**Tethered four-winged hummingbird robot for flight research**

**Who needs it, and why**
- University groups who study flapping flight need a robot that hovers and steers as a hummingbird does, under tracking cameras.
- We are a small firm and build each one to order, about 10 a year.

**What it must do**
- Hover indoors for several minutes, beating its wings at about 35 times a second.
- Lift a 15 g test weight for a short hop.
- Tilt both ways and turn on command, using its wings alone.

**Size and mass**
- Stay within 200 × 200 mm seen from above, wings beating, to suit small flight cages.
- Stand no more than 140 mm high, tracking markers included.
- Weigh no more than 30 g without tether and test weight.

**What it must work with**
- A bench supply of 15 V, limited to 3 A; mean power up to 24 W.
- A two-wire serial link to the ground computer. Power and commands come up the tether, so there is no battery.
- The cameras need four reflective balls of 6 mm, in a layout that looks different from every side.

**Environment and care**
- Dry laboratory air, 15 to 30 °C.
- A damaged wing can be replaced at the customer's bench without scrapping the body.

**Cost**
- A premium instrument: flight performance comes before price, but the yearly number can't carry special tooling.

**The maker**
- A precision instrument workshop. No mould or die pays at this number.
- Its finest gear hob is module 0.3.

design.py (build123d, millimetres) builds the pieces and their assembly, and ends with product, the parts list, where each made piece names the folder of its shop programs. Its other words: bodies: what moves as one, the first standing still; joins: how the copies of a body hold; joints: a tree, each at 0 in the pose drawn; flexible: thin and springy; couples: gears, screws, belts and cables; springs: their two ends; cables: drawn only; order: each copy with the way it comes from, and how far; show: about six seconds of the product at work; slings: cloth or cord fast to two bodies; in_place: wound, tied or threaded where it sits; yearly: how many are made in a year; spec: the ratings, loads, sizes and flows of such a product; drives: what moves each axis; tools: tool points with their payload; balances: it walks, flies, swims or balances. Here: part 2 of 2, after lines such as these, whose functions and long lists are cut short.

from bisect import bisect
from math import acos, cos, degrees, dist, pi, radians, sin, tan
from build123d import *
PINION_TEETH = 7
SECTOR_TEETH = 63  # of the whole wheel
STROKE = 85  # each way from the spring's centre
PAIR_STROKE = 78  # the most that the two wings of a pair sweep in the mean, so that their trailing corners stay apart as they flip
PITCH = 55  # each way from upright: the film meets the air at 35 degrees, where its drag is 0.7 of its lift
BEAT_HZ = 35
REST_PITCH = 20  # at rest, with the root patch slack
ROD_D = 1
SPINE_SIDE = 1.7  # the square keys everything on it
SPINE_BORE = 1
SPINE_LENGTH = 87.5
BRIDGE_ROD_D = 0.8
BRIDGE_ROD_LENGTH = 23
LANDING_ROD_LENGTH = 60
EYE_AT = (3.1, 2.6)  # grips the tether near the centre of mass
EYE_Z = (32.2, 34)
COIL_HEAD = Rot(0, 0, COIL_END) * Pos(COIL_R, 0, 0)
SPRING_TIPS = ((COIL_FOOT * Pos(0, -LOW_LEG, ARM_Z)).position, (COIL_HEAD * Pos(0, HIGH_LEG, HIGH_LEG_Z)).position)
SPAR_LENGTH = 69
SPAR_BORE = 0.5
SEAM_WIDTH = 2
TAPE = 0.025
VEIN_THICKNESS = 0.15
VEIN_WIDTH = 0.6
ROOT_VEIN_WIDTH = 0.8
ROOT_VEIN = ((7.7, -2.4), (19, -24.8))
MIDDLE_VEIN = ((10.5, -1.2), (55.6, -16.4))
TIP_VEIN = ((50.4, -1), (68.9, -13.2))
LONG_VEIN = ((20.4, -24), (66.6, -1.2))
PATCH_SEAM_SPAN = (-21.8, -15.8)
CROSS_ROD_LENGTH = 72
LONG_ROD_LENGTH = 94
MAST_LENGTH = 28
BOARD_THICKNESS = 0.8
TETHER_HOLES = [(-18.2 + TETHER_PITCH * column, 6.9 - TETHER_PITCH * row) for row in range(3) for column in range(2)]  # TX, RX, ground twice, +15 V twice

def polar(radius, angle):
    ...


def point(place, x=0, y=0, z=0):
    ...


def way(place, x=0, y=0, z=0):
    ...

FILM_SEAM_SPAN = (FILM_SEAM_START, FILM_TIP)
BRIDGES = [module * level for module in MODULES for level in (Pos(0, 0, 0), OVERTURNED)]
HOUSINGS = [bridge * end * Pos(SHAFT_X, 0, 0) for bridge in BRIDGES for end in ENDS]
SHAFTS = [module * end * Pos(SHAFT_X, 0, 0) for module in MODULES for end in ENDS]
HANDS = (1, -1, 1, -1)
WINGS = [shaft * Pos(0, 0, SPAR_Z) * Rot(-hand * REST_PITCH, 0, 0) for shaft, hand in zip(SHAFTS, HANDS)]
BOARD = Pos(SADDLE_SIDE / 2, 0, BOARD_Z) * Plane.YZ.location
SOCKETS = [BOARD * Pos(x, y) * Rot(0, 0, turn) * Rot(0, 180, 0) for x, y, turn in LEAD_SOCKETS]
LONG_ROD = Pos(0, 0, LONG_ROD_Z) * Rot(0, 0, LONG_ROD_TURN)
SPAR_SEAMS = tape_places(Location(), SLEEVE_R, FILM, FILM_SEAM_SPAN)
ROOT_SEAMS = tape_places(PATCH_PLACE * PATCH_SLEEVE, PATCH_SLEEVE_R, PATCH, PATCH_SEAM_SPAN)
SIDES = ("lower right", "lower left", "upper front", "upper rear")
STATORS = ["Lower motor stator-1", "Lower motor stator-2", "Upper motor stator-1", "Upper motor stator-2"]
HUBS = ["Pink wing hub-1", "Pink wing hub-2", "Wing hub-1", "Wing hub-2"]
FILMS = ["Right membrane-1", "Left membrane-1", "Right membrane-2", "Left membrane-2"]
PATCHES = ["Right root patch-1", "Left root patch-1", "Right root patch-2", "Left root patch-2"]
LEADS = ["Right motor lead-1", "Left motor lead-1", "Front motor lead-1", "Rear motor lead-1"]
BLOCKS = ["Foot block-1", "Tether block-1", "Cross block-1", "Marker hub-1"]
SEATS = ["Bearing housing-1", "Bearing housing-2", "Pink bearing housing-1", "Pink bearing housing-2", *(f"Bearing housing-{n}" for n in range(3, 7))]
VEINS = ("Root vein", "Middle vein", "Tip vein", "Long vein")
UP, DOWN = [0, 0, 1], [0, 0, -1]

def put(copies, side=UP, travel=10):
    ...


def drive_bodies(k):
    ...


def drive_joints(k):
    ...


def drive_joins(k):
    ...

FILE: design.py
def bridge_joins(b):
    pair = (2 * b + 1, 2 * b + 2)
    return [
        [BLOCKS[b], "Spine-1", "glue"],
        *([f"Bridge rod-{n}", holder, "glue"] for n in pair for holder in (BLOCKS[b], SEATS[2 * b], SEATS[2 * b + 1])),
        *([f"Bearing outer ring-{n}", SEATS[n - 1], "glue"] for n in pair),
    ]


def bridge_steps(b):
    """The bearings are glued in their housings; block, rods and housings go together dry."""
    pair = (2 * b + 1, 2 * b + 2)
    return [
        {"put": [BLOCKS[b]]},
        put([f"Bridge rod-{n}" for n in pair], way(BRIDGES[b], x=1), 20),
        *(put(SEATS[n - 1], way(HOUSINGS[n - 1], x=1)) for n in pair),
        *(put([f"Bearing outer ring-{n}", f"Bearing inner ring-{n}"], way(BRIDGES[b], z=1)) for n in pair),
    ]


def drive_steps(k):
    """Sector, hub, spar and spring go down over the frame's post as one, meshed at mid stroke; the wing slides onto its spar."""
    n, side, outward = k + 1, SIDES[k], way(SHAFTS[k], x=1)
    return [
        {"group": f"{side} shoulder", "steps": [
            {"put": [f"Sector gear-{n}"]}, put([f"Drive pin-{2 * n - 1}", f"Drive pin-{2 * n}"]), put(HUBS[k]),
            put(f"Spar-{n}", outward), put(f"Root collar-{n}", outward, 70), put(f"Torsion spring-{n}", way(SHAFTS[k] * COIL_HEAD, y=-1), 20)]},
        put(f"@{side} shoulder", travel=20),
        {"group": f"{side} wing", "steps": [
            {"put": [FILMS[k]]}, put(f"Spar seam tape-{n}", way(SPAR_SEAMS[k], z=-1), 30), *(put(f"{vein}-{n}", way(WINGS[k], y=-HANDS[k])) for vein in VEINS),
            put(PATCHES[k], way(WINGS[k], y=HANDS[k])), put(f"Root seam tape-{n}", way(ROOT_SEAMS[k], x=1))]},
        put(f"@{side} wing", outward, 75),
        put(f"Tip collar-{n}", outward),
    ]


def module_steps(m):
    """The shafts go in last and dry, their collars cured. The frame guides them and they line up both bridges; only then is glue wicked into the rods' sockets."""
    drives = (2 * m, 2 * m + 1)
    return [
        {"group": f"motor pair {m + 1}", "steps": [
            {"put": [f"Motor frame-{m + 1}"]}, *(put([STATORS[k], f"Motor rotor-{k + 1}"], travel=30) for k in drives), put([f"Pinion-{k + 1}" for k in drives])]},
        put(f"@motor pair {m + 1}", travel=90),
        *(step for k in drives for step in drive_steps(k)),
        {"group": f"top bridge {m + 1}", "steps": bridge_steps(2 * m + 1)},
        put(f"@top bridge {m + 1}", travel=65),
        *(step for k in drives for step in (
            {"group": f"{SIDES[k]} shaft", "steps": [{"put": [f"Wing shaft-{k + 1}"]}, put(f"Shaft collar-{k + 1}")]}, put(f"@{SIDES[k]} shaft", travel=40))),
    ]


def carbon(stock, length, area):
    """Pultruded stock, ordered cut to length; 1.55 g/cm3."""
    return {"bought": f"pultruded carbon fibre {stock}, {length:.3g} long", "material": "carbon fibre", "finish": "#23242a plastic", "grams": round(area * length * 0.00155, 3)}


def carbon_rod(length, d=ROD_D):
    return carbon(f"rod {d} mm", length, pi * d ** 2 / 4)


def carbon_strip(ends, width=VEIN_WIDTH):
    return {**carbon(f"strip {width} x {VEIN_THICKNESS}", dist(*ends), width * VEIN_THICKNESS), "flexible": True}


def seam_tape(span):
    length = span[1] - span[0]
    return {"bought": f"acrylic adhesive transfer tape {SEAM_WIDTH} x {TAPE}, {length:.3g} long", "material": "acrylic adhesive", "finish": "#b4c0d0 plastic",
            "grams": round(SEAM_WIDTH * TAPE * length * 0.0011, 4), "flexible": True}


def resin(folder, finish="#c4d0d6 plastic"):
    return {"folder": folder, "material": "resin", "finish": finish}


MOTOR = "brushless DC motor 6 x 20, 12 V, 12 ohm, 1.75 mNm/A, winding for 125 C, 0.55 mNm lasting in moving air, shaft 1 with flat, with Hall sensors as encoder"
BEARING = "miniature ball bearing 681X, 1.5 x 4 x 1.2"
PINK = "#a9788a plastic"


# The tether's loop on the table: x, y, and how far its wires stray apart
TETHER_LOOP = [(3, 25, 1.5), (2, 36, 4), (-1, 50, 5), (3, 63, 2), (14, 73, 1), (32, 79, 2), (49, 81, 4), (60, 73, 3), (66, 55, 1), (71, 33, 3), (78, 15, 0.8), (90, 4, 1), (107, 6, 2), (124, 14, 0.8)]


def tether_wire(k):
    """From its hole in the board through the eye, down between the lower wings' sweeps, and away over the table."""
    d = 0.12 if k < 2 else 0.25
    u, v = polar(0.35, 60 * k)
    lying = [(x + spread * cos(k + 0.7 * n), y + spread * sin(k + 0.7 * n), d / 2) for n, (x, y, spread) in enumerate(TETHER_LOOP)]
    through = [
        (point(BOARD, *TETHER_HOLES[k], BOARD_THICKNESS), (1, 0, 0)), ((4.8 + u, -12, 45 + v), (0, 1, -0.3)), ((4.6 + u, -2, 43 + v), (0, 1, -0.3)), ((4.3 + u, 2.2 + v, 37.5), (-0.2, 0.2, -1)),
        ((EYE_AT[0] + u, EYE_AT[1] + v, EYE_Z[1]), DOWN), ((EYE_AT[0] + u, EYE_AT[1] + v, EYE_Z[0]), DOWN), ((3.2 + u, 6.5 + v, 27), (0, 1, -1)), ((3.4 + u, 10.5 + v, 20), (0, 0.3, -1)), ((3 + u, 14 + v, 6), (0, 0.5, -1)),
        *((p, Vector(b) - Vector(a)) for a, p, b in zip(lying[:1] + lying, lying, lying[1:] + lying[-1:]))]
    return {"d": d, "finish": "copper", "through": [["frame", p, Vector(heading).normalized()] for p, heading in through]}


def beat(sense):
    return [{"move": {name: hand * value for side, hand in zip(SIDES, HANDS) for name, value in ((f"{side} stroke", sense * stroke), (f"{side} pitch", REST_PITCH - sense * pitch))}, "seconds": seconds}
            for stroke, pitch, seconds in ((-2 * PAIR_STROKE / 3, 0, 0.15), (-PAIR_STROKE / 3, PITCH, 0.15), (PAIR_STROKE / 2, PITCH, 0.35), (PAIR_STROKE, REST_PITCH, 0.3))]


product = {
    "name": "Four-winged flapping hummingbird robot, tethered",
    "yearly": 10,
    "pieces": {
        "Motor frame": {"folder": "motor_frame", "material": "PA12", "finish": "#c4d0d6 plastic"},  # clear resin would creep on motors at 80 C
        "Board saddle": resin("board_saddle", "#22344a plastic"),
        "Bearing housing": resin("bearing_housing"),
        "Pink bearing housing": resin("bearing_housing", PINK),
        "Cross block": resin("cross_block"),
        "Tether block": resin("tether_block", PINK),
        "Foot block": resin("foot_block", PINK),
        "Wing hub": resin("wing_hub"),
        "Pink wing hub": resin("wing_hub", PINK),
        "Marker hub": resin("marker_hub", "#22344a plastic"),
        "Marker ball": resin("marker_ball", "#a9c2d0 paint"),
        "Sector gear": {"folder": "sector_gear", "material": "acetal (POM)", "finish": "black plastic"},
        "Pinion": {"folder": "pinion", "material": "brass C360", "finish": "brass"},
        "Shaft collar": {"folder": "shaft_collar", "material": "brass C360", "finish": "brass"},
        "Wing shaft": {"folder": "wing_shaft", "material": "stainless steel 303", "finish": "stainless steel"},
        "Torsion spring": {"folder": "torsion_spring", "material": "spring steel", "finish": "steel"},
        "Root collar": {"folder": "spar_collar", "material": "PVC", "finish": "#2450a8 plastic"},
        "Tip collar": {"folder": "spar_collar", "material": "PVC", "finish": "#30364a plastic"},
        "Right membrane": {"folder": "right_membrane", "material": "PET", "finish": "#b4c0d0 plastic", "flexible": True},
        "Left membrane": {"folder": "left_membrane", "material": "PET", "finish": "#b4c0d0 plastic", "flexible": True},
        "Right root patch": {"folder": "right_root_patch", "material": "fabric", "finish": "#c2d0d8 plastic", "flexible": True},
        "Left root patch": {"folder": "left_root_patch", "material": "fabric", "finish": "#c2d0d8 plastic", "flexible": True},
        "Control board": {"folder": "control_board", "material": "FR4", "finish": "black plastic"},
        "Spine": carbon(f"square tube {SPINE_SIDE} x {SPINE_SIDE}", SPINE_LENGTH, SPINE_SIDE ** 2 - pi * SPINE_BORE ** 2 / 4),
        "Spar": carbon(f"tube {ROD_D} x {SPAR_BORE}", SPAR_LENGTH, pi * (ROD_D ** 2 - SPAR_BORE ** 2) / 4),
        "Bridge rod": carbon_rod(BRIDGE_ROD_LENGTH, BRIDGE_ROD_D),
        "Landing rod": carbon_rod(LANDING_ROD_LENGTH),
        "Short marker rod": carbon_rod(CROSS_ROD_LENGTH),
        "Long marker rod": carbon_rod(LONG_ROD_LENGTH),
        "Mast": carbon_rod(MAST_LENGTH),
        "Root vein": carbon_strip(ROOT_VEIN, ROOT_VEIN_WIDTH),
        "Middle vein": carbon_strip(MIDDLE_VEIN),
        "Tip vein": carbon_strip(TIP_VEIN),
        "Long vein": carbon_strip(LONG_VEIN),  # bought flat, drawn as it lies over the others
        "Spar seam tape": seam_tape(FILM_SEAM_SPAN),
        "Root seam tape": seam_tape(PATCH_SEAM_SPAN),
        "Lower motor stator": {"bought": MOTOR, "material": "aluminium", "finish": "#1c1e26 paint", "grams": 1.8},
        "Upper motor stator": {"bought": MOTOR, "material": "aluminium", "finish": "nickel", "grams": 1.8},
        "Motor rotor": {"bought": MOTOR, "material": "stainless steel", "finish": "steel", "grams": 0.7},
        **{lead[:-2]: {"bought": "polyimide flat flexible cable, 8 ways, 0.5 mm pitch, tongue stiffened to 0.3", "material": "copper in polyimide", "finish": "#b8741c plastic", "grams": 0.05, "flexible": True} for lead in LEADS},
        "Lead socket": {"bought": "FPC socket FH34SRJ-8S-0.5SH with locking clip, 8 ways", "material": "LCP and phosphor bronze", "finish": "black plastic", "grams": 0.04},
        "Bearing outer ring": {"bought": BEARING, "material": "bearing steel", "finish": "steel", "grams": 0.05},
        "Bearing inner ring": {"bought": BEARING, "material": "bearing steel", "finish": "steel", "grams": 0.02},
        "Drive pin": {"bought": "stainless dowel pin 0.8 m6 x 3", "material": "stainless steel", "finish": "steel", "grams": 0.012},
    },
    "bodies": {"frame": ["Foot block-1", "Spine-1"], **{name: copies for k in range(4) for name, copies in drive_bodies(k).items()}},
    "joins": [
        *(join for k in range(4) for join in drive_joins(k) + bridge_joins(k)),
        ["Motor frame-1", "Spine-1", "glue"], ["Motor frame-2", "Spine-1", "glue"], ["Landing rod-1", "Foot block-1", "glue"],
        ["Board saddle-1", "Spine-1", "glue"], ["Control board-1", "Board saddle-1", "glue"],
        *([rod, "Marker hub-1", "glue"] for rod in ("Short marker rod-1", "Long marker rod-1", "Mast-1")),
        *([f"Marker ball-{n}", rod, "glue"] for n, rod in enumerate(("Short marker rod-1", "Long marker rod-1", "Long marker rod-1", "Mast-1"), 1)),
    ],
    "joints": [joint for k in range(4) for joint in drive_joints(k)],
    "couples": [{"follows": f"{side} motor", "drive": f"{side} stroke", "ratio": -SECTOR_TEETH / PINION_TEETH, "between": [f"Pinion-{n}", f"Sector gear-{n}"]} for n, side in enumerate(SIDES, 1)],
    "springs": [{"copy": f"Torsion spring-{k + 1}", "from": ["frame", point(SHAFTS[k], *SPRING_TIPS[0])], "to": [f"{side} shoulder", point(SHAFTS[k], *SPRING_TIPS[1])]} for k, side in enumerate(SIDES)],
    # Through 9:1 at 95%, the motor's 0.55 N mm (0.31 A rms) give 4.7 N mm, and its 0.6 A peak 9.0. Air, flip and tooth losses at 34 to 35 Hz, all four wings:
    # 24 g hover on 70 degrees and 4.6 N mm rms (1.4 W in each motor, winding near 105 C in the wings' draught); the peak gives 40 gf on 78 degrees at 37 Hz, for 39 g with the payload.
    "drives": [{"joint": f"{side} stroke", "by": [STATORS[k], f"Motor rotor-{k + 1}"], "rated": 0.0047, "peak": 0.009, "speed": round(2 * pi * BEAT_HZ * STROKE, -3), "brake": False}
               for k, side in enumerate(SIDES)],
    "tools": [{"on": "Foot block-1", "at": [0, 0, 0], "payload_kg": 0.015}],  # it has no tool: a test weight is tied on, and lifted at peak current for a short hop only
    "slings": [[PATCHES[k], f"{side} shoulder", f"{side} wing"] for k, side in enumerate(SIDES)],
    "balances": True,
    # Rail +15 V: 10 to 15 V from a bench supply limited to 3 A, through two pairs of 0.25 enamelled wire to J5; up to 1.6 A mean, 2.4 A peak.
    # Rail +3.3 V: from the converter U11, 0.1 A of 0.5, for the controller U9, the inertial sensor U10 and the Hall sensors.
    # Motors: lower right U1 and J1, lower left U3 and J2, upper front U5 and J3, upper rear U7 and J4; 0.6 A peak on bridges of 5 A.
    # Each motor's flat lead carries its three phases, and its three Hall signals to U9: conductors 1 to 8 are C, B, Hall 3, +3.3 V, ground, Hall 1, Hall 2, A, as the ways of J1 to J4.
    # A 0.4 ohm shunt ahead of each bridge gives U9 its current, which U9 holds to 0.6 A by the pulse width.
    # Commands: two 0.12 wires, TX and RX. Stop: the bench supply's latching switch cuts +15 V; a resistor holds ENABLE low unless U9 drives it.
    "cables": [tether_wire(k) for k in range(len(TETHER_HOLES))],
    "order": [
        *bridge_steps(0), put("Landing rod-1", [0, -1, 0], 40), put("Spine-1"),
        *module_steps(0),
        put("Board saddle-1", travel=60),
        {"group": "board", "steps": [{"put": ["Control board-1"]}, *(put(f"Lead socket-{k + 1}", way(SOCKETS[k], z=1)) for k in range(4))]},
        put("@board", [1, 0, 0], 20),
        {"group": "middle bridge", "steps": bridge_steps(2)},
        put("@middle bridge", travel=40),
        *module_steps(1),
        *({"put": [lead], "in_place": "threaded"} for lead in LEADS),
        put("Short marker rod-1", [1, 0, 0], 45), put("Long marker rod-1", way(LONG_ROD, x=1), 55), put("Mast-1"),
        put(["Marker ball-1", "Marker ball-2", "Marker ball-3"]), put("Marker ball-4", [1, 0, 0]),
    ],
    "show": [*[step for sense in (1, -1) * 3 for step in beat(sense)][2:],
             {"move": {f"{side} {joint}": 0 for side in SIDES for joint in ("stroke", "pitch")}, "seconds": 0.5}],
    "spec": {"grams": 24, "volts": 15, "watts": 24},
}
